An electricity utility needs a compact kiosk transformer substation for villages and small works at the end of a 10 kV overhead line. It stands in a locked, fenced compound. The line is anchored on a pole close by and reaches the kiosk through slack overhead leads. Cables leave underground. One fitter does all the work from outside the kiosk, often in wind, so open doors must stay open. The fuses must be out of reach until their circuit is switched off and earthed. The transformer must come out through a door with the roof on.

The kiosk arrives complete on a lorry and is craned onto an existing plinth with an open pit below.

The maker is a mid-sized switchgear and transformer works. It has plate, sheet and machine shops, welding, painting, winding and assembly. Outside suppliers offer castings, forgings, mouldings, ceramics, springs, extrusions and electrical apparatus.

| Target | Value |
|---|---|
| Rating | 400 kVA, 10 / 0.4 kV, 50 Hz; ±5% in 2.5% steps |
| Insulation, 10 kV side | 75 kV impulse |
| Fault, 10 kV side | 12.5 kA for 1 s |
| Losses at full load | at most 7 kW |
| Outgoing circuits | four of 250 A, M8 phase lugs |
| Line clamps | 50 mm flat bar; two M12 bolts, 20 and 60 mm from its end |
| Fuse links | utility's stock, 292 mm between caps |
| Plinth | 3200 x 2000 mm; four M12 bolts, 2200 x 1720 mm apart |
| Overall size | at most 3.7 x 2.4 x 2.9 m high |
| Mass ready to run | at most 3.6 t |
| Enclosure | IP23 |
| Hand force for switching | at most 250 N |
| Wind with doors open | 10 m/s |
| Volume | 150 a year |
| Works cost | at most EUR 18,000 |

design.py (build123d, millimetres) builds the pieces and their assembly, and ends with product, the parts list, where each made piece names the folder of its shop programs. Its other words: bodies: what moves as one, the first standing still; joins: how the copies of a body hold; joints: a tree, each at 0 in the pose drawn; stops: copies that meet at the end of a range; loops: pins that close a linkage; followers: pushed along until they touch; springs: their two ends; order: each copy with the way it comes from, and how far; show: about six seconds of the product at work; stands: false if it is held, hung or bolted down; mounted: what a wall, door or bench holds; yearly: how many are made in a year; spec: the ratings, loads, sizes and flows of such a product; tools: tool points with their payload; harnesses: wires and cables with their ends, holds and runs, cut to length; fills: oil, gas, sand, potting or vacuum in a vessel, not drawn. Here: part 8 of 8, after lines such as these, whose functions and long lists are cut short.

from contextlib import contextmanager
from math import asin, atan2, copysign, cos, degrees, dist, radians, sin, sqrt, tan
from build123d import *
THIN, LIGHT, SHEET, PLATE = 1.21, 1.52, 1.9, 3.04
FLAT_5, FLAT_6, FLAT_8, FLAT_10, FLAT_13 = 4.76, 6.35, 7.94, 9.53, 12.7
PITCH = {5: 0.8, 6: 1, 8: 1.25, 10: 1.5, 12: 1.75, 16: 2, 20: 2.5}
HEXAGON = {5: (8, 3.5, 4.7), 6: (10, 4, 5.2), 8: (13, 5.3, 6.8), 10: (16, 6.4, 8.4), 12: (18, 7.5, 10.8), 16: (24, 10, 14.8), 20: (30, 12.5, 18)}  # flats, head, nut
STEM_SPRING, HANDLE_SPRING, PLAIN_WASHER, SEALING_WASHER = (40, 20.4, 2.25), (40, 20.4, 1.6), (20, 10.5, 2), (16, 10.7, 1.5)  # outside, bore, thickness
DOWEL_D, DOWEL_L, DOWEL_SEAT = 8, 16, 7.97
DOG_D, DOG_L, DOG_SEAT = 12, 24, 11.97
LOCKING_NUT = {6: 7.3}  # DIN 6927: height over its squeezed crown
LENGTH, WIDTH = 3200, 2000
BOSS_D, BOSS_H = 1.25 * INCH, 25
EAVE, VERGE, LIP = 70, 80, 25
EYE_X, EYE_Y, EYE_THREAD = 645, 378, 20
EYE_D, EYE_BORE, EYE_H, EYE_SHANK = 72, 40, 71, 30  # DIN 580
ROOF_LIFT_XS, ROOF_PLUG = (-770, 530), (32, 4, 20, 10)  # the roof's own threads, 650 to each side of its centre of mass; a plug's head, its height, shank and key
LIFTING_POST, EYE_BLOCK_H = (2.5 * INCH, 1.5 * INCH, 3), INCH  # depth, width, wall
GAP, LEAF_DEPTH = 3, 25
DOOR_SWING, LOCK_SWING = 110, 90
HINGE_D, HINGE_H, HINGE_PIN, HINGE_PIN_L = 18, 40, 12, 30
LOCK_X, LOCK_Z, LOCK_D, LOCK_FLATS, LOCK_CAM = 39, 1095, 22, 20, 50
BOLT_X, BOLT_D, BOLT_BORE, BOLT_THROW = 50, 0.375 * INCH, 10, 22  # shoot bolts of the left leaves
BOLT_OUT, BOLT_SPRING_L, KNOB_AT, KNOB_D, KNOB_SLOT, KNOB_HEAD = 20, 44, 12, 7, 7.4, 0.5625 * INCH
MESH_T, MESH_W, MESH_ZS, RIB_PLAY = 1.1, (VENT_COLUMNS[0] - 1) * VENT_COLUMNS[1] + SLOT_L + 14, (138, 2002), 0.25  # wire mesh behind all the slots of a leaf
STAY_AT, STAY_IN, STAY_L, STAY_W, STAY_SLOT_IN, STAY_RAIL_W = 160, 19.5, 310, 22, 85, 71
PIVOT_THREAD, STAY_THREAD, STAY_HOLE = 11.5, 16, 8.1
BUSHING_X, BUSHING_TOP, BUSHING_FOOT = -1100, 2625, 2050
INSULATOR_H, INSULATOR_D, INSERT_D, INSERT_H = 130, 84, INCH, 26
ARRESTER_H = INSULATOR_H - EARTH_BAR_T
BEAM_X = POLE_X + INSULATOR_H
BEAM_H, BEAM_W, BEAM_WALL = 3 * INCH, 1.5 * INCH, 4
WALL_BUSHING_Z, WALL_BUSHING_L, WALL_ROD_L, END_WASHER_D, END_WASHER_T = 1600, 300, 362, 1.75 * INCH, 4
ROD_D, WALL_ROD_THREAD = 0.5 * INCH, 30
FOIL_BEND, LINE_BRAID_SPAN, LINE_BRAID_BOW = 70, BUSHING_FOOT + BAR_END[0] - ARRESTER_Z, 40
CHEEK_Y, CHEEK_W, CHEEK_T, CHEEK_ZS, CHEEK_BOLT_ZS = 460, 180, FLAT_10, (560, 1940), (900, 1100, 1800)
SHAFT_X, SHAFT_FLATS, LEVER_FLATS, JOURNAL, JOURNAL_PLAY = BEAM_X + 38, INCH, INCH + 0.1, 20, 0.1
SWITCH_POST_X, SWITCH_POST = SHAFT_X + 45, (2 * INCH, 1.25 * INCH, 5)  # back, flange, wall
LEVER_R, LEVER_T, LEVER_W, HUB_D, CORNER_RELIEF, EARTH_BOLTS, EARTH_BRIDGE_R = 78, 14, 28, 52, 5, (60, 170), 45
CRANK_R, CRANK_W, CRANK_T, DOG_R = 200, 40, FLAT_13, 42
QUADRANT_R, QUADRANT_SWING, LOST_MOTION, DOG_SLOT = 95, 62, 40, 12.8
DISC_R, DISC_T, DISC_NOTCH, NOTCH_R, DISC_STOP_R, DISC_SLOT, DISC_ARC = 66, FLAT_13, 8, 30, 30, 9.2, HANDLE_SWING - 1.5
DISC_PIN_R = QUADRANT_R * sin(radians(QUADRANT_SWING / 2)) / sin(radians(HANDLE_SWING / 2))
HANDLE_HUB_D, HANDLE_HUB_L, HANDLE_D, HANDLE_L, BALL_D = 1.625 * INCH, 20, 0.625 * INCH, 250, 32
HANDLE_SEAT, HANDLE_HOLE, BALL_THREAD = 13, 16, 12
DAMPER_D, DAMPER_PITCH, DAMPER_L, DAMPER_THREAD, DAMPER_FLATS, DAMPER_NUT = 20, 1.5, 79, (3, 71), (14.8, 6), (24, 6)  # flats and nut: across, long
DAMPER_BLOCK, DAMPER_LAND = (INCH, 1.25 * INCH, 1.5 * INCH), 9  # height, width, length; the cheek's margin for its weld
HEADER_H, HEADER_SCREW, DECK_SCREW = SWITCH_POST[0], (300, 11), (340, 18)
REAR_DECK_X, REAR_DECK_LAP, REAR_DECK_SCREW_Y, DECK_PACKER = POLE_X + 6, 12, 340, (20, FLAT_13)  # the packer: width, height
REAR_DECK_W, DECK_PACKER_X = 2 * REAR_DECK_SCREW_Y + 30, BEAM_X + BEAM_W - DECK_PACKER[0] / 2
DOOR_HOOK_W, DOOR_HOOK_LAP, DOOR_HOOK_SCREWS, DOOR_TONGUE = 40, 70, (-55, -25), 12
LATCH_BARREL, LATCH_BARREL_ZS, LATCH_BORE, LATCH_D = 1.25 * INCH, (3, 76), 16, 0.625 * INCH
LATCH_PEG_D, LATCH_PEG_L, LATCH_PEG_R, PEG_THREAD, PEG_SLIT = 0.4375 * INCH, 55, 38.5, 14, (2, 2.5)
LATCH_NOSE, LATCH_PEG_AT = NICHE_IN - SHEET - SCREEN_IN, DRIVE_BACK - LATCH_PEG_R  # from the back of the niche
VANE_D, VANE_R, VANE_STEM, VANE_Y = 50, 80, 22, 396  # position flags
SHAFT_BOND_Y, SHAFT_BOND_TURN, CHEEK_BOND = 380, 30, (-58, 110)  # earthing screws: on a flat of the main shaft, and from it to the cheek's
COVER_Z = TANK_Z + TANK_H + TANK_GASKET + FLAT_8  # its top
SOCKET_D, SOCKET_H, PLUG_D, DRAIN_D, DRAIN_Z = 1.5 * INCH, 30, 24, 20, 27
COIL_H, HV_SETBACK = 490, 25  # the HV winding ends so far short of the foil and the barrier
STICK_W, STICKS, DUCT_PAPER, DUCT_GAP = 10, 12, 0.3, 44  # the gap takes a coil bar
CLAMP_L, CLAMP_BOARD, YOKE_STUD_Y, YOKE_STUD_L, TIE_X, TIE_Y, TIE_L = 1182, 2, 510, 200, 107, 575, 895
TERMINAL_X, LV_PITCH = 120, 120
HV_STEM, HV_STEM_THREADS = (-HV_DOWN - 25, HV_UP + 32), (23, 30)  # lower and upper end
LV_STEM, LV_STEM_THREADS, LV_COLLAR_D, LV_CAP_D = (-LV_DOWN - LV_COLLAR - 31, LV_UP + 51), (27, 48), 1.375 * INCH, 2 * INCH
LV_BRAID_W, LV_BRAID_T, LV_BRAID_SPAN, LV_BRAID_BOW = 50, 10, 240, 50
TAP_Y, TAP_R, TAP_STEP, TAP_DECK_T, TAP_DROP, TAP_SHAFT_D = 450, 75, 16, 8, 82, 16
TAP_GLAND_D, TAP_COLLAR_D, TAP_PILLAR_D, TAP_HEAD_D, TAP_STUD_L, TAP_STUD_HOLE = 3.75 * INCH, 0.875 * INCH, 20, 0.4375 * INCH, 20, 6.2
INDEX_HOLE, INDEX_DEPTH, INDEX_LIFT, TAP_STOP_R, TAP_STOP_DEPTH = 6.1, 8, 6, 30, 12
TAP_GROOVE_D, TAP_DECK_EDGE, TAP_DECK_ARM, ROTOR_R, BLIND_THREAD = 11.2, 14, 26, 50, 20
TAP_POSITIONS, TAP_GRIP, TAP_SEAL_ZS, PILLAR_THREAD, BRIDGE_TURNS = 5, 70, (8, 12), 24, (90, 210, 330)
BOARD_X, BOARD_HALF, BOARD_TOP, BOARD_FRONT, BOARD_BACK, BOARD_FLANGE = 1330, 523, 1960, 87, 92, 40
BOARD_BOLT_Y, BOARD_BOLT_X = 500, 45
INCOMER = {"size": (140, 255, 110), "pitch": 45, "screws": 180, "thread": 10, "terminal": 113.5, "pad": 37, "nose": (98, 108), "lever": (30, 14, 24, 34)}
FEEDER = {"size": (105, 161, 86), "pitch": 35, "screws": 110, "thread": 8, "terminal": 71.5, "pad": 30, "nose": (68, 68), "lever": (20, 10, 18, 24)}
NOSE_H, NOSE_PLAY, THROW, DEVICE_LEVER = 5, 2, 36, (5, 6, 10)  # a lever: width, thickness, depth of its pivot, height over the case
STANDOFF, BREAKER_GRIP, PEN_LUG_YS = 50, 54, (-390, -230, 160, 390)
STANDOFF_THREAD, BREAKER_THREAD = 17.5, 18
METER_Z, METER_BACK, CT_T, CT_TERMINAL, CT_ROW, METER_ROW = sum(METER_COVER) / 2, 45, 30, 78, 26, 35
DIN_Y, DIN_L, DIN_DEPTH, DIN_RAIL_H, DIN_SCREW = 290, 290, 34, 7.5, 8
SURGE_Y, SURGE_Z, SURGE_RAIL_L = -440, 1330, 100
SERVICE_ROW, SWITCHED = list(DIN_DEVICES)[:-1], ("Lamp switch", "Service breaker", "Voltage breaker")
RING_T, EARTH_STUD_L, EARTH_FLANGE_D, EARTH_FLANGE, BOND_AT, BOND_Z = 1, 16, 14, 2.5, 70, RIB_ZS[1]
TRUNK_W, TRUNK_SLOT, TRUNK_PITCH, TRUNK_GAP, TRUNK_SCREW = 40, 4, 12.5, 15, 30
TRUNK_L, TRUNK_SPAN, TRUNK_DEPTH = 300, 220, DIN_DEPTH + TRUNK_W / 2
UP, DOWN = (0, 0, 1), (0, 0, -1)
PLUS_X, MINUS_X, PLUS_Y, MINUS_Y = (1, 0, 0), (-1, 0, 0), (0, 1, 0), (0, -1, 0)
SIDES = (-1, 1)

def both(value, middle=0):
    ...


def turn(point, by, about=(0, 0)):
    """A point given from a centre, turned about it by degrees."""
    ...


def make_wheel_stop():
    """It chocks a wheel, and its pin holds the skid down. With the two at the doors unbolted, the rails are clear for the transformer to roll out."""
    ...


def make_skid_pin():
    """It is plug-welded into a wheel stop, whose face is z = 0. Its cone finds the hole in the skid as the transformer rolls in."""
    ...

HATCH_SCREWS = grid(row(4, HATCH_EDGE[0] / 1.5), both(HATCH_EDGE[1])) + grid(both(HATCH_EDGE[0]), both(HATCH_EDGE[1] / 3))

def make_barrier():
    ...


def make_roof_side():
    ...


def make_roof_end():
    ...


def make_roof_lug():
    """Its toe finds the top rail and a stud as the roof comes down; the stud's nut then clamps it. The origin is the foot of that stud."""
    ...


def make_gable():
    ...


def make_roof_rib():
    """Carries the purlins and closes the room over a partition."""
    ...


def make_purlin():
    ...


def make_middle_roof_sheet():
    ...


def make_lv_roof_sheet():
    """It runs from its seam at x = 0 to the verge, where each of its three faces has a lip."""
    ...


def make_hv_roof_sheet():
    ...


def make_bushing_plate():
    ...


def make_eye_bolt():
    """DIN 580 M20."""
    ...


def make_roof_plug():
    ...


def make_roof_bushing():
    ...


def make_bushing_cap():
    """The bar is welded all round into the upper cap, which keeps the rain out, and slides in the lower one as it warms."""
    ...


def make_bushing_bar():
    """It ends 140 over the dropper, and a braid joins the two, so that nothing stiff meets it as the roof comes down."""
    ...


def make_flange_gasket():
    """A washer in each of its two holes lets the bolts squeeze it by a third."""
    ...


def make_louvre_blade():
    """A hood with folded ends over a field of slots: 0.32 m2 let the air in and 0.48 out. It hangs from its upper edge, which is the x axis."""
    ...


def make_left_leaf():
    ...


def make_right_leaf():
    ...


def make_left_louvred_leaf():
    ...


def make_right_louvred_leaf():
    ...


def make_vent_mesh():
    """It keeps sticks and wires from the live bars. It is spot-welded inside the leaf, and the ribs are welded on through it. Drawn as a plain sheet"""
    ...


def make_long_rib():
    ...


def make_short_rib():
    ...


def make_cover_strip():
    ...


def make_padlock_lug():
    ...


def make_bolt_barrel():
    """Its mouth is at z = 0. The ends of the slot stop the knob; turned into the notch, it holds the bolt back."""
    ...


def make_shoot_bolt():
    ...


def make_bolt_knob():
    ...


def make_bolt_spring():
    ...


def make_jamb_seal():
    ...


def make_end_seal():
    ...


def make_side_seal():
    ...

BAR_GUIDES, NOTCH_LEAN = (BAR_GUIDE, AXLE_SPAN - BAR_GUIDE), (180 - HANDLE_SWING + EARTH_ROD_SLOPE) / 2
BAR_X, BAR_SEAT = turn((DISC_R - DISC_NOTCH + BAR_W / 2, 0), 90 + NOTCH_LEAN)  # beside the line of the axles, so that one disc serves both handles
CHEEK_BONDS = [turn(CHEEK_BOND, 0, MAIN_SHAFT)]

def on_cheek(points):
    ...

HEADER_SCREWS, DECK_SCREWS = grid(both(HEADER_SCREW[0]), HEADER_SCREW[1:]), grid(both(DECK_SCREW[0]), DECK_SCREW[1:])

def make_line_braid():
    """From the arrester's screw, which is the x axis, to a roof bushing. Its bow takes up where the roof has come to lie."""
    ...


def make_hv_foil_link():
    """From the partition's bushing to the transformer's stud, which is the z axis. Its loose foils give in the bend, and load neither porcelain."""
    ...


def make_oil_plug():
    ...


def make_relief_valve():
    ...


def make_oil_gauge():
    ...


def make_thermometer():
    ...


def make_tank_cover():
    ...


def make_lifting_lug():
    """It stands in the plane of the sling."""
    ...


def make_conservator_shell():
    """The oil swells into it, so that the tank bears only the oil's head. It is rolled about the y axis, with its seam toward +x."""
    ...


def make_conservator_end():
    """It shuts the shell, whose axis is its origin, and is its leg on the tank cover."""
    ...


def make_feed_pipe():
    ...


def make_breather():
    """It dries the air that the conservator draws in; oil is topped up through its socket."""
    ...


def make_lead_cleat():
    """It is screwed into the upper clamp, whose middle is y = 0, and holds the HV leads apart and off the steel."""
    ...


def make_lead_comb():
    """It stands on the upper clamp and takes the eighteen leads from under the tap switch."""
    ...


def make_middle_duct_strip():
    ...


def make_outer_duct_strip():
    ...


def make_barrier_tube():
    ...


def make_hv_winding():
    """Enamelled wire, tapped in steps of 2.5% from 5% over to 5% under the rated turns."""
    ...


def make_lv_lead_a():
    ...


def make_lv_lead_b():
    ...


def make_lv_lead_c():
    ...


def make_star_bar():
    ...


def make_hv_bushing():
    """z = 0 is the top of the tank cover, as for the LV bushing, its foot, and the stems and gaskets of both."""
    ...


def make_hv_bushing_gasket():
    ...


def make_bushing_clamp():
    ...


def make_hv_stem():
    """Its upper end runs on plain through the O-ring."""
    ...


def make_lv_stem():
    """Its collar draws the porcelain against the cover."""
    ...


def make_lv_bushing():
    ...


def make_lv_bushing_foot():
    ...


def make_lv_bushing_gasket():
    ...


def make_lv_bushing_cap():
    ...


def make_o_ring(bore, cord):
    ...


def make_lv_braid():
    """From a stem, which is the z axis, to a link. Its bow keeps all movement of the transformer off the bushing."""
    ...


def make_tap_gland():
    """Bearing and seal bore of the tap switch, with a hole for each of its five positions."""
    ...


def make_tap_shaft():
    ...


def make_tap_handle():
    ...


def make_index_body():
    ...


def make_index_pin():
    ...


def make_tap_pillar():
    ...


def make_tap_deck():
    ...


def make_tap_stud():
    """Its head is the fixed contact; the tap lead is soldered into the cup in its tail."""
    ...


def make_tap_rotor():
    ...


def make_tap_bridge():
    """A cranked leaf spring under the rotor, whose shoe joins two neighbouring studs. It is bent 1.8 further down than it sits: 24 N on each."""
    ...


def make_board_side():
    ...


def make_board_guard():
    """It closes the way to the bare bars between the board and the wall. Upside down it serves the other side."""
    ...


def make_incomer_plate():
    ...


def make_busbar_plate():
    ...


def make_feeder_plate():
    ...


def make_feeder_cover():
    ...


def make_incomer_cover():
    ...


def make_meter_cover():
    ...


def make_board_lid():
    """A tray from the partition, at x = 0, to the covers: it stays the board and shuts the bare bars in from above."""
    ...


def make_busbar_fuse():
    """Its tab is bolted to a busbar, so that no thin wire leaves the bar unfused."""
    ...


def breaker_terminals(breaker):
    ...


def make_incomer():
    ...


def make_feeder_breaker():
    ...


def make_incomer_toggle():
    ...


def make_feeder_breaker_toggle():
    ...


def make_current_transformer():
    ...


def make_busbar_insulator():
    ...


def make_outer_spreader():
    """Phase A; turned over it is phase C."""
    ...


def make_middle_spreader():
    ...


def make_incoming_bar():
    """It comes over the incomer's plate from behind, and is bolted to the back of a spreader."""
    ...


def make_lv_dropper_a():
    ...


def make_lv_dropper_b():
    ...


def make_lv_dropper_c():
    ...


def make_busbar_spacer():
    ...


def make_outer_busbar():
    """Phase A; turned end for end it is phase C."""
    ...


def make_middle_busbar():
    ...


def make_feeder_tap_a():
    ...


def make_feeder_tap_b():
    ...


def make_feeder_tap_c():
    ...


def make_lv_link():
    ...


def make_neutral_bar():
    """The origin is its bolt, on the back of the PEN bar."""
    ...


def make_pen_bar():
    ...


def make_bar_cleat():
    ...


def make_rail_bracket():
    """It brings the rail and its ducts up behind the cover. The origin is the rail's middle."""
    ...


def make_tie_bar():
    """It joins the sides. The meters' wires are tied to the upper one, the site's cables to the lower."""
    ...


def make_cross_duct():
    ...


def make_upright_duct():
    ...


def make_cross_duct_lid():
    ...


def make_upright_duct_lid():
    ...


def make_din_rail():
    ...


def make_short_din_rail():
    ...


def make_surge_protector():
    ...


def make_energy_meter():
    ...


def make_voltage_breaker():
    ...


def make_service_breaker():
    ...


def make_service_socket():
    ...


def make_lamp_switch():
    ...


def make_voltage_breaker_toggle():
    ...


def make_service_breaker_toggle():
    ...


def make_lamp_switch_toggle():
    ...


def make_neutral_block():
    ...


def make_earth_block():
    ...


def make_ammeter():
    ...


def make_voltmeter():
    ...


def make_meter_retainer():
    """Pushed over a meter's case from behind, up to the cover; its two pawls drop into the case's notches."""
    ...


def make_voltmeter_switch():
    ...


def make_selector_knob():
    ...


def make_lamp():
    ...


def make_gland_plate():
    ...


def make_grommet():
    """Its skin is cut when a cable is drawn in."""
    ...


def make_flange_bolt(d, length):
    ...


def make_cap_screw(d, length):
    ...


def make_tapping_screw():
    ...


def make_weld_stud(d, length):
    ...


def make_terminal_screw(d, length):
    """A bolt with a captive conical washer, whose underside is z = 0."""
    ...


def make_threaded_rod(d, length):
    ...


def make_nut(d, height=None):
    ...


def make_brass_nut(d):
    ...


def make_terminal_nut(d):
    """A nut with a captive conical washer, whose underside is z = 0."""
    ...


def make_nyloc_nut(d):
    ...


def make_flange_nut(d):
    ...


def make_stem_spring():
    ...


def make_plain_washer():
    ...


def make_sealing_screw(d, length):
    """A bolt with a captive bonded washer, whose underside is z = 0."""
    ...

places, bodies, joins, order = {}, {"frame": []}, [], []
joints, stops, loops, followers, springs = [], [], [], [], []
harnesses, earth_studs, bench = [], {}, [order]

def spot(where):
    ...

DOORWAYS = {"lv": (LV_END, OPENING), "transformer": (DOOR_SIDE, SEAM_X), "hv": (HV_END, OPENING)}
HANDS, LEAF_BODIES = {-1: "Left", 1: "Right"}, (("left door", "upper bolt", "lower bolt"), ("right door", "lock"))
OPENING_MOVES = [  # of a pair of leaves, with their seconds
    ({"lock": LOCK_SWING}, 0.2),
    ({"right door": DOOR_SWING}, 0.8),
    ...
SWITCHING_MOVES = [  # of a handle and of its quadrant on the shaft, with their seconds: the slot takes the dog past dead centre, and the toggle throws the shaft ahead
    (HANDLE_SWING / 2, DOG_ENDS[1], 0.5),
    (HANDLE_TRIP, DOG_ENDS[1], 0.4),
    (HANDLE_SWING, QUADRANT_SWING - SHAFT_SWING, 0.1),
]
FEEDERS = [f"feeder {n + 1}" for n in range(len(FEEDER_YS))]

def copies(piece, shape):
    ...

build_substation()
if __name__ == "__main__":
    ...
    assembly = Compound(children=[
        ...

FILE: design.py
        *copies("Middle duct strip", make_middle_duct_strip()),  # Middle duct strip
        *copies("Outer duct strip", make_outer_duct_strip()),  # Outer duct strip
        *copies("Barrier tube", make_barrier_tube()),  # Barrier tube
        *copies("HV winding", make_hv_winding()),  # HV winding
        *copies("Lead cleat", make_lead_cleat()),  # Lead cleat
        *copies("Tapping screw", make_tapping_screw()),  # Tapping screw
        *copies("Terminal screw M8x20", make_terminal_screw(8, 20)),  # Terminal screw M8x20
        *copies("Flange nut M8", make_flange_nut(8)),  # Flange nut M8
        *copies("Lead comb", make_lead_comb()),  # Lead comb
        *copies("LV lead A", make_lv_lead_a()),  # LV lead A
        *copies("LV lead B", make_lv_lead_b()),  # LV lead B
        *copies("LV lead C", make_lv_lead_c()),  # LV lead C
        *copies("Star bar", make_star_bar()),  # Star bar
        *copies("Flange nut M12", make_flange_nut(12)),  # Flange nut M12
        *copies("Tank cover", make_tank_cover()),  # Tank cover
        *copies("Lifting lug", make_lifting_lug()),  # Lifting lug
        *copies("Conservator shell", make_conservator_shell()),  # Conservator shell
        *copies("Conservator end", make_conservator_end()),  # Conservator end
        *copies("Feed pipe", make_feed_pipe()),  # Feed pipe
        *copies("Tap gland", make_tap_gland()),  # Tap gland
        *copies("Weld stud M10x45", make_weld_stud(10, 45)),  # Weld stud M10x45
        *copies("Tap shaft", make_tap_shaft()),  # Tap shaft
        *copies("O-ring 11x3", make_o_ring(11, 3)),  # O-ring 11x3
        *copies("Tap rotor", make_tap_rotor()),  # Tap rotor
        *copies("Tap bridge", make_tap_bridge()),  # Tap bridge
        *copies("Cap screw M5x16", make_cap_screw(5, 16)),  # Cap screw M5x16
        *copies("Nyloc nut M5", make_nyloc_nut(5)),  # Nyloc nut M5
        *copies("Tap handle", make_tap_handle()),  # Tap handle
        *copies("Index body", make_index_body()),  # Index body
        *copies("Index pin", make_index_pin()),  # Index pin
        *copies("Tap pillar", make_tap_pillar()),  # Tap pillar
        *copies("Tap deck", make_tap_deck()),  # Tap deck
        *copies("Tap stud", make_tap_stud()),  # Tap stud
        *copies("Brass nut M6", make_brass_nut(6)),  # Brass nut M6
        *copies("HV bushing gasket", make_hv_bushing_gasket()),  # HV bushing gasket
        *copies("HV bushing", make_hv_bushing()),  # HV bushing
        *copies("Bushing clamp", make_bushing_clamp()),  # Bushing clamp
        *copies("HV stem", make_hv_stem()),  # HV stem
        *copies("O-ring 12x3", make_o_ring(12, 3)),  # O-ring 12x3
        *copies("LV bushing gasket", make_lv_bushing_gasket()),  # LV bushing gasket
        *copies("LV bushing", make_lv_bushing()),  # LV bushing
        *copies("LV bushing foot", make_lv_bushing_foot()),  # LV bushing foot
        *copies("LV stem", make_lv_stem()),  # LV stem
        *copies("O-ring 20x3", make_o_ring(20, 3)),  # O-ring 20x3
        *copies("LV bushing cap", make_lv_bushing_cap()),  # LV bushing cap
        *copies("Brass nut M20", make_brass_nut(20)),  # Brass nut M20
        *copies("Full nut M12", make_nut(12)),  # Full nut M12
        *copies("Full nut M20", make_nut(20)),  # Full nut M20
        *copies("Stem spring", make_stem_spring()),  # Stem spring
        *copies("Terminal nut M12", make_terminal_nut(12)),  # Terminal nut M12
        *copies("LV braid", make_lv_braid()),  # LV braid
        *copies("Threaded rod M12x895", make_threaded_rod(12, TIE_L)),  # Threaded rod M12x895
        *copies("Oil plug", make_oil_plug()),  # Oil plug
        *copies("Relief valve", make_relief_valve()),  # Relief valve
        *copies("Breather", make_breather()),  # Breather
        *copies("Oil gauge", make_oil_gauge()),  # Oil gauge
        *copies("Thermometer", make_thermometer()),  # Thermometer
        *copies("Wheel stop", make_wheel_stop()),  # Wheel stop
        *copies("Skid pin", make_skid_pin()),  # Skid pin
        *copies("Flange bolt M12x45", make_flange_bolt(12, 45)),  # Flange bolt M12x45
        *copies("Flange bolt M10x35", make_flange_bolt(10, 35)),  # Flange bolt M10x35
        *copies("HV foil link", make_hv_foil_link()),  # HV foil link
        *copies("Bar cleat", make_bar_cleat()),  # Bar cleat
        *copies("Flange bolt M8x25", make_flange_bolt(8, 25)),  # Flange bolt M8x25
        *copies("LV link", make_lv_link()),  # LV link
        *copies("Terminal screw M12x40", make_terminal_screw(12, 40)),  # Terminal screw M12x40
        *copies("Lamp", make_lamp()),  # Lamp
        *copies("Flange bolt M6x16", make_flange_bolt(6, 16)),  # Flange bolt M6x16
        *copies("Gland plate", make_gland_plate()),  # Gland plate
        *copies("Flange bolt M6x12", make_flange_bolt(6, 12)),  # Flange bolt M6x12
        *copies("Grommet", make_grommet()),  # Grommet
        *copies("Board side", make_board_side()),  # Board side
        *copies("Incomer plate", make_incomer_plate()),  # Incomer plate
        *copies("Busbar plate", make_busbar_plate()),  # Busbar plate
        *copies("Feeder plate", make_feeder_plate()),  # Feeder plate
        *copies("Tie bar", make_tie_bar()),  # Tie bar
        *copies("PEN bar", make_pen_bar()),  # PEN bar
        *copies("Rail bracket", make_rail_bracket()),  # Rail bracket
        *copies("Terminal screw M10x30", make_terminal_screw(10, 30)),  # Terminal screw M10x30
        *copies("Busbar insulator", make_busbar_insulator()),  # Busbar insulator
        *copies("Terminal screw M10x20", make_terminal_screw(10, 20)),  # Terminal screw M10x20
        *copies("Outer busbar", make_outer_busbar()),  # Outer busbar
        *copies("Middle busbar", make_middle_busbar()),  # Middle busbar
        *copies("Current transformer", make_current_transformer()),  # Current transformer
        *copies("Cap screw M5x10", make_cap_screw(5, 10)),  # Cap screw M5x10
        *copies("Busbar spacer", make_busbar_spacer()),  # Busbar spacer
        *copies("LV dropper A", make_lv_dropper_a()),  # LV dropper A
        *copies("LV dropper C", make_lv_dropper_c()),  # LV dropper C
        *copies("LV dropper B", make_lv_dropper_b()),  # LV dropper B
        *copies("Terminal screw M12x50", make_terminal_screw(12, 50)),  # Terminal screw M12x50
        *copies("Incomer", make_incomer()),  # Incomer
        *copies("Incomer toggle", make_incomer_toggle()),  # Incomer toggle
        *copies("Cap screw M5x60", make_cap_screw(5, 60)),  # Cap screw M5x60
        *copies("Incoming bar", make_incoming_bar()),  # Incoming bar
        *copies("Middle spreader", make_middle_spreader()),  # Middle spreader
        *copies("Outer spreader", make_outer_spreader()),  # Outer spreader
        *copies("Feeder breaker", make_feeder_breaker()),  # Feeder breaker
        *copies("Feeder breaker toggle", make_feeder_breaker_toggle()),  # Feeder breaker toggle
        *copies("Feeder tap A", make_feeder_tap_a()),  # Feeder tap A
        *copies("Feeder tap B", make_feeder_tap_b()),  # Feeder tap B
        *copies("Feeder tap C", make_feeder_tap_c()),  # Feeder tap C
        *copies("Terminal screw M8x30", make_terminal_screw(8, 30)),  # Terminal screw M8x30
        *copies("Short DIN rail", make_short_din_rail()),  # Short DIN rail
        *copies("Cap screw M5x8", make_cap_screw(5, 8)),  # Cap screw M5x8
        *copies("Surge protector", make_surge_protector()),  # Surge protector
        *copies("Busbar fuse", make_busbar_fuse()),  # Busbar fuse
        *copies("Terminal screw M8x25", make_terminal_screw(8, 25)),  # Terminal screw M8x25
        *copies("DIN rail", make_din_rail()),  # DIN rail
        *copies("Energy meter", make_energy_meter()),  # Energy meter
        *copies("Service socket", make_service_socket()),  # Service socket
        *copies("Lamp switch", make_lamp_switch()),  # Lamp switch
        *copies("Lamp switch toggle", make_lamp_switch_toggle()),  # Lamp switch toggle
        *copies("Service breaker", make_service_breaker()),  # Service breaker
        *copies("Service breaker toggle", make_service_breaker_toggle()),  # Service breaker toggle
        *copies("Voltage breaker", make_voltage_breaker()),  # Voltage breaker
        *copies("Voltage breaker toggle", make_voltage_breaker_toggle()),  # Voltage breaker toggle
        *copies("Neutral block", make_neutral_block()),  # Neutral block
        *copies("Earth block", make_earth_block()),  # Earth block
        *copies("Cross duct", make_cross_duct()),  # Cross duct
        *copies("Upright duct", make_upright_duct()),  # Upright duct
        *copies("Meter cover", make_meter_cover()),  # Meter cover
        *copies("Ammeter", make_ammeter()),  # Ammeter
        *copies("Voltmeter", make_voltmeter()),  # Voltmeter
        *copies("Meter retainer", make_meter_retainer()),  # Meter retainer
        *copies("Voltmeter switch", make_voltmeter_switch()),  # Voltmeter switch
        *copies("Selector knob", make_selector_knob()),  # Selector knob
        *copies("Cross duct lid", make_cross_duct_lid()),  # Cross duct lid
        *copies("Upright duct lid", make_upright_duct_lid()),  # Upright duct lid
        *copies("Board guard", make_board_guard()),  # Board guard
        *copies("Board lid", make_board_lid()),  # Board lid
        *copies("Neutral bar", make_neutral_bar()),  # Neutral bar
        *copies("Feeder cover", make_feeder_cover()),  # Feeder cover
        *copies("Incomer cover", make_incomer_cover()),  # Incomer cover
        *copies("Barrier", make_barrier()),  # Barrier
        *copies("Jamb seal", make_jamb_seal()),  # Jamb seal
        *copies("End seal", make_end_seal()),  # End seal
        *copies("Side seal", make_side_seal()),  # Side seal
        *copies("Left leaf", make_left_leaf()),  # Left leaf
        *copies("Long rib", make_long_rib()),  # Long rib
        *copies("Padlock lug", make_padlock_lug()),  # Padlock lug
        *copies("Bolt barrel", make_bolt_barrel()),  # Bolt barrel
        *copies("Bolt spring", make_bolt_spring()),  # Bolt spring
        *copies("Shoot bolt", make_shoot_bolt()),  # Shoot bolt
        *copies("Bolt knob", make_bolt_knob()),  # Bolt knob
        *copies("Right leaf", make_right_leaf()),  # Right leaf
        *copies("Cover strip", make_cover_strip()),  # Cover strip
        *copies("Left louvred leaf", make_left_louvred_leaf()),  # Left louvred leaf
        *copies("Vent mesh", make_vent_mesh()),  # Vent mesh
        *copies("Short rib", make_short_rib()),  # Short rib
        *copies("Louvre blade", make_louvre_blade()),  # Louvre blade
        *copies("Right louvred leaf", make_right_louvred_leaf()),  # Right louvred leaf
        *copies("Terminal screw M12x30", make_terminal_screw(12, 30)),  # Terminal screw M12x30
        *copies("Roof side", make_roof_side()),  # Roof side
        *copies("Roof end", make_roof_end()),  # Roof end
        *copies("Roof rib", make_roof_rib()),  # Roof rib
        *copies("Roof lug", make_roof_lug()),  # Roof lug
        *copies("Gable", make_gable()),  # Gable
        *copies("Purlin", make_purlin()),  # Purlin
        *copies("Bushing plate", make_bushing_plate()),  # Bushing plate
        *copies("Middle roof sheet", make_middle_roof_sheet()),  # Middle roof sheet
        *copies("LV roof sheet", make_lv_roof_sheet()),  # LV roof sheet
        *copies("HV roof sheet", make_hv_roof_sheet()),  # HV roof sheet
        *copies("Eye bolt", make_eye_bolt()),  # Eye bolt
        *copies("Roof plug", make_roof_plug()),  # Roof plug
        *copies("Line braid", make_line_braid()),  # Line braid
        *copies("Flange gasket", make_flange_gasket()),  # Flange gasket
        *copies("Roof bushing", make_roof_bushing()),  # Roof bushing
        *copies("Bushing cap", make_bushing_cap()),  # Bushing cap
        *copies("Bushing bar", make_bushing_bar()),  # Bushing bar
        *copies("Washer M10", make_plain_washer()),  # Washer M10
        *copies("Sealing screw", make_sealing_screw(10, 35)),  # Sealing screw
    ])


def made(material, finish, *names, **more):
    return {name: {"folder": name.lower().replace(" ", "_"), "material": material, "finish": finish, **more} for name in names}


def thread(d, start, end, male=False, pitch=None):
    return {"male": male, "d": d, "pitch": pitch or PITCH[d], "from": list(start), "to": list(end)}


def on_axis(d, start, end, **more):
    return thread(d, (0, 0, start), (0, 0, end), **more)


def both_ends(d, ends, lengths):
    return [on_axis(d, end, end - s * length, male=True) for s, end, length in zip(SIDES, ends, lengths)]


def unit(name, material, finish, grams, *threads):
    return {"bought": name, "material": material, "finish": finish, "grams": grams, **({"threads": list(threads)} if threads else {})}


def fastener(name):
    """The entry of a standard fastener, from a name such as Flange bolt M10x25."""
    kind, size = name.rsplit(" M", 1)
    d, length = (*map(int, size.split("x")), 0)[:2]
    codes = {"Bolt": "ISO4017", "Washer": "ISO7089", "Nyloc nut": "ISO7040", "Cap screw": "ISO4762", "Set screw": "ISO4026", "Threaded rod": "ROD"}
    steel = {"material": "steel, class 8.8", "finish": "zinc steel"}
    if kind in codes:
        return {"bought": f"{codes[kind]} M{size}"}
    return {
        "Brass nut": {"bought": f"ISO4035 M{d}", "material": "brass", "finish": "brass"},
        "Full nut": {"bought": f"ISO4032 M{d}", "material": "brass", "finish": "brass"},
        "Terminal nut": {"bought": f"hexagon nut M{d} with captive conical washer, class 8, zinc plated", **steel, "threads": [on_axis(d, d / 4, d / 4 + HEXAGON[d][2])]},
        "Flange bolt": {"bought": f"serrated hex flange bolt M{d} x {length}, class 8.8, zinc plated, DIN 6921", **steel, "threads": [on_axis(d, 0, -length, male=True)]},
        "Flange nut": {"bought": f"serrated flange nut M{d}, class 8, zinc plated, DIN 6923", **steel, "threads": [on_axis(d, 0, d)]},
        "Locking nut": {"bought": f"all-metal self-locking flange nut M{d}, class 8, zinc plated, DIN 6927", **steel, "threads": [on_axis(d, 0, LOCKING_NUT.get(d))]},
        "Weld stud": {"bought": f"drawn-arc weld stud M{d} x {length}, ISO 13918", "material": STEEL, "finish": "bare steel", "threads": [on_axis(d, 0, 0.4 * d - length, male=True)]},
        "Earth stud": {"bought": f"flanged earthing weld stud M{d} x {length}, capped for painting", "material": STEEL, "finish": "copper", "threads": [on_axis(d, 0, EARTH_FLANGE - length, male=True)]},
        "Terminal screw": {"bought": f"hexagon screw M{d} x {length} with captive conical washer, class 8.8, zinc plated, DIN 6900-5", **steel, "threads": [on_axis(d, 0, d / 4 - length, male=True)]},
    }[kind]


def breaker_unit(name, grams, breaker):
    return unit(name, "BMC", "dark grey plastic", grams, *[thread(breaker["thread"], (x, y, breaker["pad"]), (x, y, breaker["pad"] - BREAKER_THREAD)) for x, y in breaker_terminals(breaker)])


def moving_part(case, grams):
    return unit(pieces[case]["bought"], RAIL_CASE[0], "black plastic", grams)


STEEL, SHEET_STEEL, COPPER, ALUMINIUM, BRASS = "mild steel S235", "steel DC01", "copper ETP", "aluminium 1350", "brass C360"
BLUE, GREY, TANK_GREY, ZINC = "#12358c paint", "#c4c7c4 paint", "#7d8588 paint", "zinc steel"
PLUG_THREAD = on_axis(PLUG_D, 0, -14, male=True, pitch=1.5)
RAIL_CASE = ("PA6-GF30 V0", "light grey plastic")
DAMPER = "industrial shock absorber M20 x 1.5, stroke 12.5, 41 N m, with lock nut"
DUCT_STRIPS = (("Inner", 9, 710), ("Middle", 8, 680), ("Outer", 5, 480))  # depth, grams
DUCT_LENGTHS = (("Cross", TRUNK_L), ("Upright", TRUNK_SPAN + TRUNK_W))

pieces = {
    **made(STEEL, BLUE, "Base side", "Base end", "Floor bearer", "Floor grate", "HV floor", "LV floor", "Transformer rail", "Post", "Switch post", "Lifting post", "Top rail", "Cross rail", "Sill"),
    **made(STEEL, BLUE, "Roof side", "Roof end", "Roof rib", "Roof lug", "Purlin", "Bushing plate", "Stay rail", "Barrier hook", "Latch barrel", "Screen rib"),
    **made(STEEL, BLUE, "Screen header", threads=[
        *[thread(6, (x, 0, z), (x, SWITCH_POST[2], z)) for x, z in HEADER_SCREWS],
        *[thread(6, (x, y, HEADER_H / 2), (x, y, HEADER_H / 2 - SWITCH_POST[2])) for x, y in DECK_SCREWS],
    ]),
    **made(STEEL, BLUE, "Eye block", threads=[on_axis(EYE_THREAD, EYE_BLOCK_H, 0)]),
    **made(STEEL, BLUE, "Nut bar", threads=[thread(10, (x, 0, 0), (x, 0, -FLAT_13)) for x in both(BOARD_BOLT_X)]),
    **made(STEEL, BLUE, "Drive plate", threads=[thread(8, (BAR_X, y, FLAT_10 / 2), (BAR_X, y, -FLAT_10 / 2)) for y in BAR_GUIDES]),
    **made(STEEL, BLUE, "Hatch frame", threads=[thread(6, (x, 0, z), (x, FLAT_6, z)) for x, z in HATCH_SCREWS]),
    **made(SHEET_STEEL, BLUE, "Hatch", "Wall panel", "Corner panel", "Lower partition", "HV partition", "LV partition", "Side screen", "Drive screen", "Screen hood"),
    **made(SHEET_STEEL, BLUE, "Gable", "Middle roof sheet", "LV roof sheet", "HV roof sheet"),
    **made(STEEL, BLUE, "Tapped boss", threads=[on_axis(12, BOSS_H, 0)]),
    **made(SHEET_STEEL, GREY, "Left leaf", "Right leaf", "Left louvred leaf", "Right louvred leaf", "Louvre blade", "Fuse door", "Upper screen"),
    **made(STEEL, GREY, "Long rib", "Short rib", "Cover strip", "Padlock lug", "Bolt barrel", "Tie bar"),
    **made(STEEL, ZINC, "Door hook", threads=[thread(6, (x, 0, 0), (x, 0, FLAT_6)) for x in DOOR_HOOK_SCREWS]),
    **made("PC", "clear", "Window pane"),
    **made(STEEL, GREY, "Stay bracket", threads=[thread(8, *[(STAY_AT, STAY_IN - SHEET, z) for z in both(FLAT_13 / 2)])]),
    **made(STEEL, ZINC, "Shoot bolt", threads=[thread(5, (0, BOLT_D / 2, -KNOB_AT), (0, -BOLT_D / 2, -KNOB_AT))]),
    **made("free-cutting steel 11SMnPb30", ZINC, "Bolt knob", threads=[on_axis(5, 0, -8, male=True)]),
    **made("steel C45", ZINC, "Pivot screw", "Rod screw", threads=[on_axis(8, 0, -PIVOT_THREAD, male=True)]),
    **made("steel C45", ZINC, "Stay screw", threads=[on_axis(8, 0, -STAY_THREAD, male=True)]),
    **made("steel C45", ZINC, "Latch peg", threads=[on_axis(8, 0, -PEG_THREAD, male=True)]),
    **made("stainless steel 304", "stainless steel", "Bolt spring", "Contact spring", "Flick spring", "Latch spring"),
    **made(STEEL, ZINC, "Latch plunger", threads=[thread(8, (0, LATCH_D / 2, LATCH_PEG_AT), (0, -LATCH_D / 2, LATCH_PEG_AT))]),
    **made(SHEET_STEEL, "#1f8a3b paint", "Position flag"),
    **made("spring steel", "blackened steel", "Toggle spring"),
    **made("foam", "black rubber", "Jamb seal", "End seal", "Side seal", "Flange gasket"),  # closed-cell EPDM
    **made("pine", "red paint", "Barrier"),
    **made(STEEL, ZINC, "Axle sleeve", "Stay arm", "Skid pin", "Gland plate", "Switch packer", "Bushing clamp"),
    **made("structural steel S355", ZINC, "Wheel stop"),
    **made(STEEL, ZINC, "Crank", "Spring post", "Dog crank", "Main rod", "Earth rod", "Interlock bar", "Drive axle", "Handle hub", "Door cam"),
    **made("steel C45", ZINC, "Switch shaft", threads=[thread(8, *[(*turn((r, 0), SHAFT_BOND_TURN), z) for r in both(SHAFT_FLATS / 2)]) for z in (-SHAFT_BOND_Y, VANE_Y)]),
    **made(STEEL, ZINC, "Drive quadrant", threads=[thread(8, (QUADRANT_R, 0, CRANK_T / 2), (QUADRANT_R, 0, -CRANK_T / 2))]),
    **made(STEEL, ZINC, "Drive disc", threads=[thread(8, (DISC_PIN_R, 0, DISC_T / 2), (DISC_PIN_R, 0, -DISC_T / 2))]),
    **made("structural steel S355", ZINC, "Handle lever", threads=[on_axis(8, HANDLE_L, HANDLE_L + BALL_THREAD, male=True)]),
    **made(STEEL, TANK_GREY, "Spring anchor"),
    **made(STEEL, TANK_GREY, "Switch beam", threads=[thread(6, *[(x - BEAM_H / 2, DECK_PACKER_X - BEAM_X, z) for x in (0, BEAM_WALL)]) for z in both(REAR_DECK_SCREW_Y)]),
    **made(STEEL, TANK_GREY, "Damper block", threads=[on_axis(DAMPER_D, -DAMPER_BLOCK[2], 0, pitch=DAMPER_PITCH)]),
    **made(STEEL, TANK_GREY, "Switch cheek", threads=[thread(8, (x, y, CHEEK_T / 2), (x, y, -CHEEK_T / 2)) for x, y in on_cheek(CHEEK_BONDS)]),
    **made("porcelain", "#ece8dc glaze", "Roof bushing"),
    **made("porcelain", "#5a2a1a glaze", "Wall bushing", "Post insulator", "HV bushing", "LV bushing", "LV bushing foot"),
    **made("aluminium 6061-T6", "aluminium", "Bushing cap", "Tap handle"),
    **made("aluminium A356", "aluminium", "Bushing flange"),
    **made("free-cutting steel 11SMnPb30", ZINC, "Link pin"),
    **made("free-cutting steel 11SMnPb30", ZINC, "Insulator insert", threads=[on_axis(10, 0, -INSERT_H)]),
    **made("brass CC754S", "silver", "Fixed contact", "Hinge contact", "Earth contact"),
    **made(COPPER, "tin", "Earth bridge"),
    **made(COPPER, "copper", "Arrester bar", "Earth bar"),
    **made(COPPER, "silver", "Earth lever", threads=[thread(8, *[(EARTH_BRIDGE_R, y, 0) for y in both(LEVER_W / 2)]), thread(6, (0, -HUB_D / 2, 0), (0, -LEVER_FLATS / 2, 0))]),
    **made(COPPER, "silver", "Switch blade", "Blade spacer", "Earth blade"),
    **made(COPPER, "tin", "Wall bushing rod", threads=both_ends(12, (-WALL_ROD_L, 0), 2 * [WALL_ROD_THREAD])),
    **made(BRASS, "brass", "HV stem", threads=both_ends(12, HV_STEM, HV_STEM_THREADS)),
    **made(COPPER, "tin", "LV stem", threads=both_ends(20, LV_STEM, LV_STEM_THREADS)),
    **made(BRASS, "brass", "End washer", "LV bushing cap", "Shaft bush", "Flick pin"),
    **made(BRASS, "silver", "Tap stud", threads=[on_axis(6, 2 - TAP_DECK_T, -TAP_STUD_L, male=True)]),
    **made("phosphor bronze", "silver", "Fuse clip", "Arcing blade", "Arcing contact", "Tap bridge"),
    **made("acetal (POM)", "white plastic", "Arc chute"),
    **made("G10 laminate", "#9a8a3c plastic", "Pole link", "Pole lever"),
    **made("GPO-3 laminate", "#a8322a plastic", "Bar cleat", "Insulating deck", "Rear deck", "Deck packer"),
    **made("phenolic laminate", "#6b3d22 plastic", "Tap deck", "Tap rotor"),
    **made("phenolic laminate", "#6b3d22 plastic", "Tap pillar", threads=[on_axis(12, 0, -PILLAR_THREAD, male=True), on_axis(8, TAP_DROP - BOSS_H, TAP_DROP - BOSS_H - BLIND_THREAD)]),
    **made(ALUMINIUM, "aluminium", "Bushing bar", "HV dropper", "HV riser", "Start bar", "Finish bar", "Star bar", "Neutral bar", "Busbar spacer"),
    **made("aluminium 6101-T6", "aluminium", "LV link", "PEN bar", "Outer busbar", "Middle busbar"),  # a fault of 20 kA bends them with 85 MPa at most

    **made(ALUMINIUM, "aluminium", *[f"{bar} {pole}" for bar in ("LV lead", "LV dropper", "Feeder tap") for pole in "ABC"], "Incoming bar", "Outer spreader", "Middle spreader"),
    **made(STEEL, TANK_GREY, "Tank side", "Tank end", "Tank floor", "Rim side", "Rim end", "Side stop", "End stop", "Skid", "Wheel cheek", "Wheel", "Tank cover", "Lifting lug", "Tap gland"),
    **made(STEEL, TANK_GREY, "Tray end", "Drain end", "Core stop", "Conservator shell", "Conservator end", "Feed pipe"),
    **made(STEEL, TANK_GREY, "Tank socket", threads=[on_axis(PLUG_D, SOCKET_H, 0, pitch=1.5)]),
    **made(STEEL, "#7a2e22 paint", "Yoke clamp"),
    **made("stainless steel 303", "stainless steel", "Tap shaft"),
    **made("grain-oriented electrical steel", "dark grey steel", "Outer limb", "Middle limb", "Yoke"),
    **made("aluminium winding", "#d9c9a0 paper", "LV winding", "HV winding"),
    **made("insulation winding", "#b98a4e paper", "Coil former", "Barrier tube"),
    **made("pressboard", "#b98a4e paper", "Clamp board"),
    **made("densified wood", "beech", "Core foot", "Coil block", "Lead cleat", "Lead comb"),
    **made("rubber NBR", "black rubber", "Tank gasket", "HV bushing gasket", "LV bushing gasket"),
    **made(SHEET_STEEL, GREY, "Board side", "Board guard", "Board lid", "Incomer plate", "Busbar plate", "Feeder plate", "Rail bracket", "Feeder cover", "Incomer cover", "Meter cover"),
    **{name: fastener(name) for name in places if name.rsplit(" M", 1)[-1][0].isdigit()},
    "Tapping screw": {"bought": "TAPPING 4.8x22"},
    "Wave washer": {"bought": "DIN137 M10"},
    "Dowel": {"bought": f"ISO2338 {DOWEL_D}x{DOWEL_L}"},
    "Dog": {"bought": f"ISO2338 {DOG_D}x{DOG_L}"},
    "E-clip": {"bought": "DIN6799 6"},
    **{f"O-ring {size}": {"bought": f"ORING {size}", "material": "rubber NBR"} for size in ("11x3", "12x3", "20x3")},
    "Disc spring": unit("disc spring 20 x 10.2 x 0.8, 1.35 free, pressed to 1.1: 500 N", "spring steel 51CrV4", "blackened steel", 1.5),
    "Stem spring": unit("disc spring 40 x 20.4 x 2.25, 3.15 free, pressed flat: 8.4 kN", "spring steel 51CrV4", "blackened steel", 16),
    "Handle spring": unit("disc spring 40 x 20.4 x 1, 2.3 free, pressed to 1.6: 900 N", "spring steel 51CrV4", "blackened steel", 7.3),
    "Sealing screw": unit("hexagon screw M10 x 35 with captive bonded sealing washer, class 8.8, zinc plated", "steel", ZINC, 33, on_axis(10, 0, SEALING_WASHER[2] - 35, male=True)),
    "Roll pin": unit("slotted spring pin ISO 8752 6 x 40, heavy duty, 26.04 kN", "spring steel", "blackened steel", 5.3),
    "Eye bolt": unit("eye bolt DIN580 M20, 1200 kg, steel C15E, zinc-plated", "forged steel C15E", BLUE, 450, on_axis(EYE_THREAD, 0, -EYE_SHANK, male=True)),
    "Roof plug": unit("flat-head blanking screw M20 x 20 with captive EPDM seal, hexagon socket 10", "steel", BLUE, 65, on_axis(EYE_THREAD, 0, -ROOF_PLUG[2], male=True)),
    **{
        f"{hand} hinge {half}": unit(f"{half} half of weld-on lift-off flag hinge, knuckle {HINGE_D}, pin {HINGE_PIN}, {hand.lower()} hand", STEEL, finish, grams)
        for hand in HANDS.values() for half, finish, grams in (("pin", BLUE, 140), ("socket", GREY, 85))
    },
    "Damper body": unit(DAMPER, "steel", "blackened steel", 142, on_axis(DAMPER_D, -DAMPER_THREAD[0], -DAMPER_THREAD[1], male=True, pitch=DAMPER_PITCH)),
    "Damper rod": unit(DAMPER, "hardened steel", "chrome", 16.4),
    "Ball knob": unit("ball knob DIN 319 32 M8", "bakelite", "red plastic", 22, on_axis(8, 0, 15)),
    "Vent mesh": unit(f"woven wire mesh, aperture 2, wire 0.56, 61% open, cut {MESH_W} x {MESH_ZS[1] - MESH_ZS[0]}", "stainless steel 304", "stainless steel", 1360),
    "Lock barrel": unit("quarter-turn cabinet lock M22, cam 50", "zinc die-cast", "chrome", 60, on_axis(LOCK_D, 0, -LEAF_DEPTH, male=True, pitch=1.5)),
    "Lock plug": unit("quarter-turn cabinet lock M22, cam 50", "zinc die-cast", "chrome", 30),
    "Lock cam": unit("quarter-turn cabinet lock M22, cam 50", "steel", ZINC, 22),
    "Lock nut": unit("quarter-turn cabinet lock M22, cam 50", "steel", ZINC, 10, on_axis(LOCK_D, 0, 5, pitch=1.5)),
    "Index body": unit("index plunger M12x1.5, pin 6, travel 6, no rest position", ZINC, ZINC, 16, on_axis(12, -1, -20, male=True, pitch=1.5)),
    "Index pin": unit("index plunger M12x1.5, pin 6, travel 6, no rest position", "steel pin, blackened, with a pa6 knob", "black", 16),
    "LV braid": unit(f"flexible braided connector, tinned copper 400 mm2, 800 A, pressed palms 50 x 10, holes {LV_BRAID_SPAN} apart", COPPER, "tin", 1150),
    "Line braid": unit(f"flexible braided connector, tinned copper 120 mm2, pressed palms 32 x 5, holes {LINE_BRAID_SPAN} apart", COPPER, "tin", 270),
    "HV foil link": unit("flexible laminated connector, 16 tinned copper foils 32 x 0.3 with press-welded ends, 460 long", COPPER, "tin", 600),
    "HV fuse": unit("HV fuse 292, 12 kV 50 A, breaks 31.5 kA, sand-filled", "porcelain", "#e4ded0 glaze", 1700),
    "Surge arrester": unit("metal-oxide surge arrester 12 kV 10 kA", "silicone", "#8a4a3a plastic", 1300, on_axis(10, 0, INSERT_H), on_axis(10, ARRESTER_H, ARRESTER_H - INSERT_H)),
    **{f"{layer} duct strip": unit(f"ladder duct strip for oil-cooled windings, sticks {STICK_W} x {depth} on epoxy-dotted paper, {COIL_H} wide", "pressboard", "#b98a4e paper", grams) for layer, depth, grams in DUCT_STRIPS},
    "Oil plug": unit("screw plug M24x1.5 with captive NBR seal, steel, hexagon head 22", "steel", ZINC, 95, PLUG_THREAD),
    "Relief valve": unit("transformer pressure relief valve 0.35 bar, M24x1.5 with captive NBR seal", "brass", "brass", 380, PLUG_THREAD),
    "Oil gauge": unit("float oil level indicator for a depth of 280, M24x1.5 with captive NBR seal", "PA6", "clear", 90, PLUG_THREAD),
    "Breather": unit("silica-gel breather, 0.2 kg of gel, M24x1.5 with captive NBR seal", "PC", "#d98a2b plastic", 380, PLUG_THREAD),
    "Thermometer": unit("dial thermometer 63, 0 to 120 C, with pocket M24x1.5 and captive NBR seal", "stainless steel", "stainless steel", 260, PLUG_THREAD),
    "Incomer": breaker_unit("moulded-case breaker with escutcheon, 3-pole 630 A 50 kA", 3675, INCOMER),
    "Feeder breaker": breaker_unit("moulded-case breaker with escutcheon, 3-pole 250 A 36 kA", 1367, FEEDER),
    "Current transformer": unit("current transformer 600/5 on feet, window 40.5 x 10.5", "PC V0 with iron and copper", "black plastic", 370),
    "Busbar insulator": unit("busbar insulator 50 high M10", "BMC with brass inserts", "red plastic", 155, on_axis(10, STANDOFF, STANDOFF - STANDOFF_THREAD), on_axis(10, 0, STANDOFF_THREAD)),
    "Busbar fuse": unit("busbar-mounted fuse carrier with fuse 20 A gG, 500 V, breaks 100 kA", "PA66 V0 with a copper tab", "black plastic", 85),
    "DIN rail": unit(f"DIN rail 35 x 7.5, {DIN_L} long", "galvanised steel", ZINC, 105),
    "Short DIN rail": unit(f"DIN rail 35 x 7.5, {SURGE_RAIL_L} long", "galvanised steel", ZINC, 36),
    "Surge protector": unit("surge protector type 2 with built-in fuses, TN-C, 400 V 40 kA, with sprung rail catch", *RAIL_CASE, 284),
    "Energy meter": unit("energy meter 3-phase 400 V for 5 A current transformers", *RAIL_CASE, 308),
    "Voltage breaker": unit("circuit breaker 3-pole C6 400 V", *RAIL_CASE, 200),
    "Service breaker": unit("residual-current circuit breaker RCBO 1P+N B16 30 mA 230 V, one module, with sprung rail catch", *RAIL_CASE, 110),
    "Lamp switch": unit("rail switch 2-pole 16 A 230 V, with sprung rail catch", *RAIL_CASE, 70),
    "Neutral block": unit("rail distribution block 5 x 4 mm2, neutral, with sprung rail catch", RAIL_CASE[0], "#2a62c9 plastic", 85),
    "Earth block": unit("rail distribution block 5 x 4 mm2, earth, with sprung rail catch", RAIL_CASE[0], "#7fae2c plastic", 85),
    **{f"{kind} duct": unit(f"slotted wiring duct 40 x 40, {length} long", "PVC", "grey plastic", round(0.2 * length)) for kind, length in DUCT_LENGTHS},
    **{f"{kind} duct lid": unit(f"snap-on lid for wiring duct 40, {length} long", "PVC", "grey plastic", round(0.08 * length)) for kind, length in DUCT_LENGTHS},
    "Service socket": unit("rail socket 230 V 16 A", *RAIL_CASE, 90),
    "Ammeter": unit("panel meter 72 x 72, 600/5 A", "PC V0", "black plastic", 116),
    "Voltmeter": unit("panel meter 72 x 72, 500 V", "PC V0", "black plastic", 116),
    "Meter retainer": unit("push-on retaining frame for a 68 x 68 cutout", "PC V0", "black plastic", 7),
    "Voltmeter switch": unit("voltmeter selector switch 48 x 48, 500 V 10 A", "PC V0", "black plastic", 110),
    "Lamp": unit("bulkhead LED lamp 230 V 12 W IP54", "PC", "white plastic", 280),
    "Grommet": {**unit("blind rubber grommet for a 60 mm hole, 2 mm panel", "rubber", "black rubber", 22), "flexible": True},
}
pieces["Selector knob"] = moving_part("Voltmeter switch", 10)
pieces.update({f"{case} toggle": moving_part(case, grams) for case, grams in zip(("Incomer", "Feeder breaker", *SWITCHED), (35, 12, 1.5, 1.5, 6))})

# Supplies:
# 10 kV 23 A from the overhead line: roof bushings, arresters, load-break switch, 50 A fuses, partition bushings, delta winding.
# 400 V 577 A from the star winding: links, 630 A incomer, current transformers, busbars, four 250 A feeders; back by the PEN bar.
# 5 A from each current transformer: ammeter and energy meter.
# 400 V 6 A from the busbars: three 20 A fuses on the bars, voltage breaker, energy meter, selector and voltmeter. The surge protector lies across the busbars.
# 230 V 16 A from the fuse of phase A: service breaker with 30 mA trip, socket, lamp switch and lamp; back through that breaker to the neutral block.
product = {
    "name": "Kiosk transformer substation 400 kVA, 10 / 0.4 kV",
    "yearly": 150,
    "pieces": pieces,
    "bodies": bodies,
    "joins": joins,
    "joints": joints,
    "stops": stops,
    "loops": loops,
    "followers": followers,
    "springs": springs,
    "order": order,
    "harnesses": harnesses,
    "stands": False,
    "mounted": ["Floor bearer-5", "Floor bearer-6", "Base side-1", "Base side-2", "Base end-1", "Base end-2"],  # the foundation bolts in the two outer bearers draw the base frame onto its plinth
    "fills": [{"in": "Tank floor-1", "of": "mineral oil", "litres": 441}, {"in": "Conservator shell-1", "of": "mineral oil", "litres": 24}],  # at 20 C
    "show": [
        *[{"move": {f"{room} {name}": value for room in DOORWAYS for name, value in move.items()}, "seconds": seconds} for move, seconds in OPENING_MOVES],
        {"move": {name: THROW for name in (*FEEDERS, "incomer")}, "seconds": 0.2},
        *[{"move": {f"{name} handle": handle, f"{name} quadrant": lead}, "seconds": seconds} for name in ("main", "earth") for handle, lead, seconds in SWITCHING_MOVES],
        {"move": {"fuse lock": LOCK_SWING, "tap index": INDEX_LIFT}, "seconds": 0.2},
        {"move": {"fuse door": DOOR_SWING, "tap switch": TAP_STEP}, "seconds": 0.8},
    ],
    "spec": {
        "size": [LENGTH + 2 * VERGE, WIDTH + 2 * EAVE, BUSHING_TOP],
        "grams": 2_800_000,
        "volts": 10000,
        "amps": 23,
        "hz": 50,
        "ka": 12.5,
        "bil_kv": 75,
        "watts_lost": 6300,
        "cooling": "ONAN",  # the housing adds 20 K at full load
        "ip": "IP23",
        "mates": [
            ["Bushing bar-1", "bar end 50"],
            ["Fuse clip-1", "HV clips 292", spot(places["HV fuse"][0]), list(UP)],
            ["HV fuse-1", "HV fuse 292"],
            ["Tank cover-1", "tank hole 24/250", [-TERMINAL_X, 0, COVER_Z], list(UP)],
            ["Tank cover-1", "tank hole 1/630", [TERMINAL_X, 0, COVER_Z], list(UP)],
            ["HV bushing-1", "bushing 24/250"],
            ["LV bushing-1", "bushing 1/630"],
            ["DIN rail-1", "DIN rail"],
            ["Service breaker-1", "DIN foot"],
            ["Ammeter-1", "meter 72"],
            ["Meter cover-1", "cutout 72", [BOARD_X + BOARD_FRONT + LIGHT, 0, METER_Z], list(PLUS_X)],
        ],
        "swap": {"pull": list(MINUS_X), "grip": "HV fuse-1", "release": "fuse door", "live": False, "tools": False},
        "loads": [
            {"joint": "main handle", "newtons": 250},
            {"joint": "earth handle", "newtons": 250},
            {"on": "Eye bolt-1", "newtons": 11770, "way": list(UP)},  # its rating; the kiosk complete hangs on it with two thirds of that
        ],
    },
}
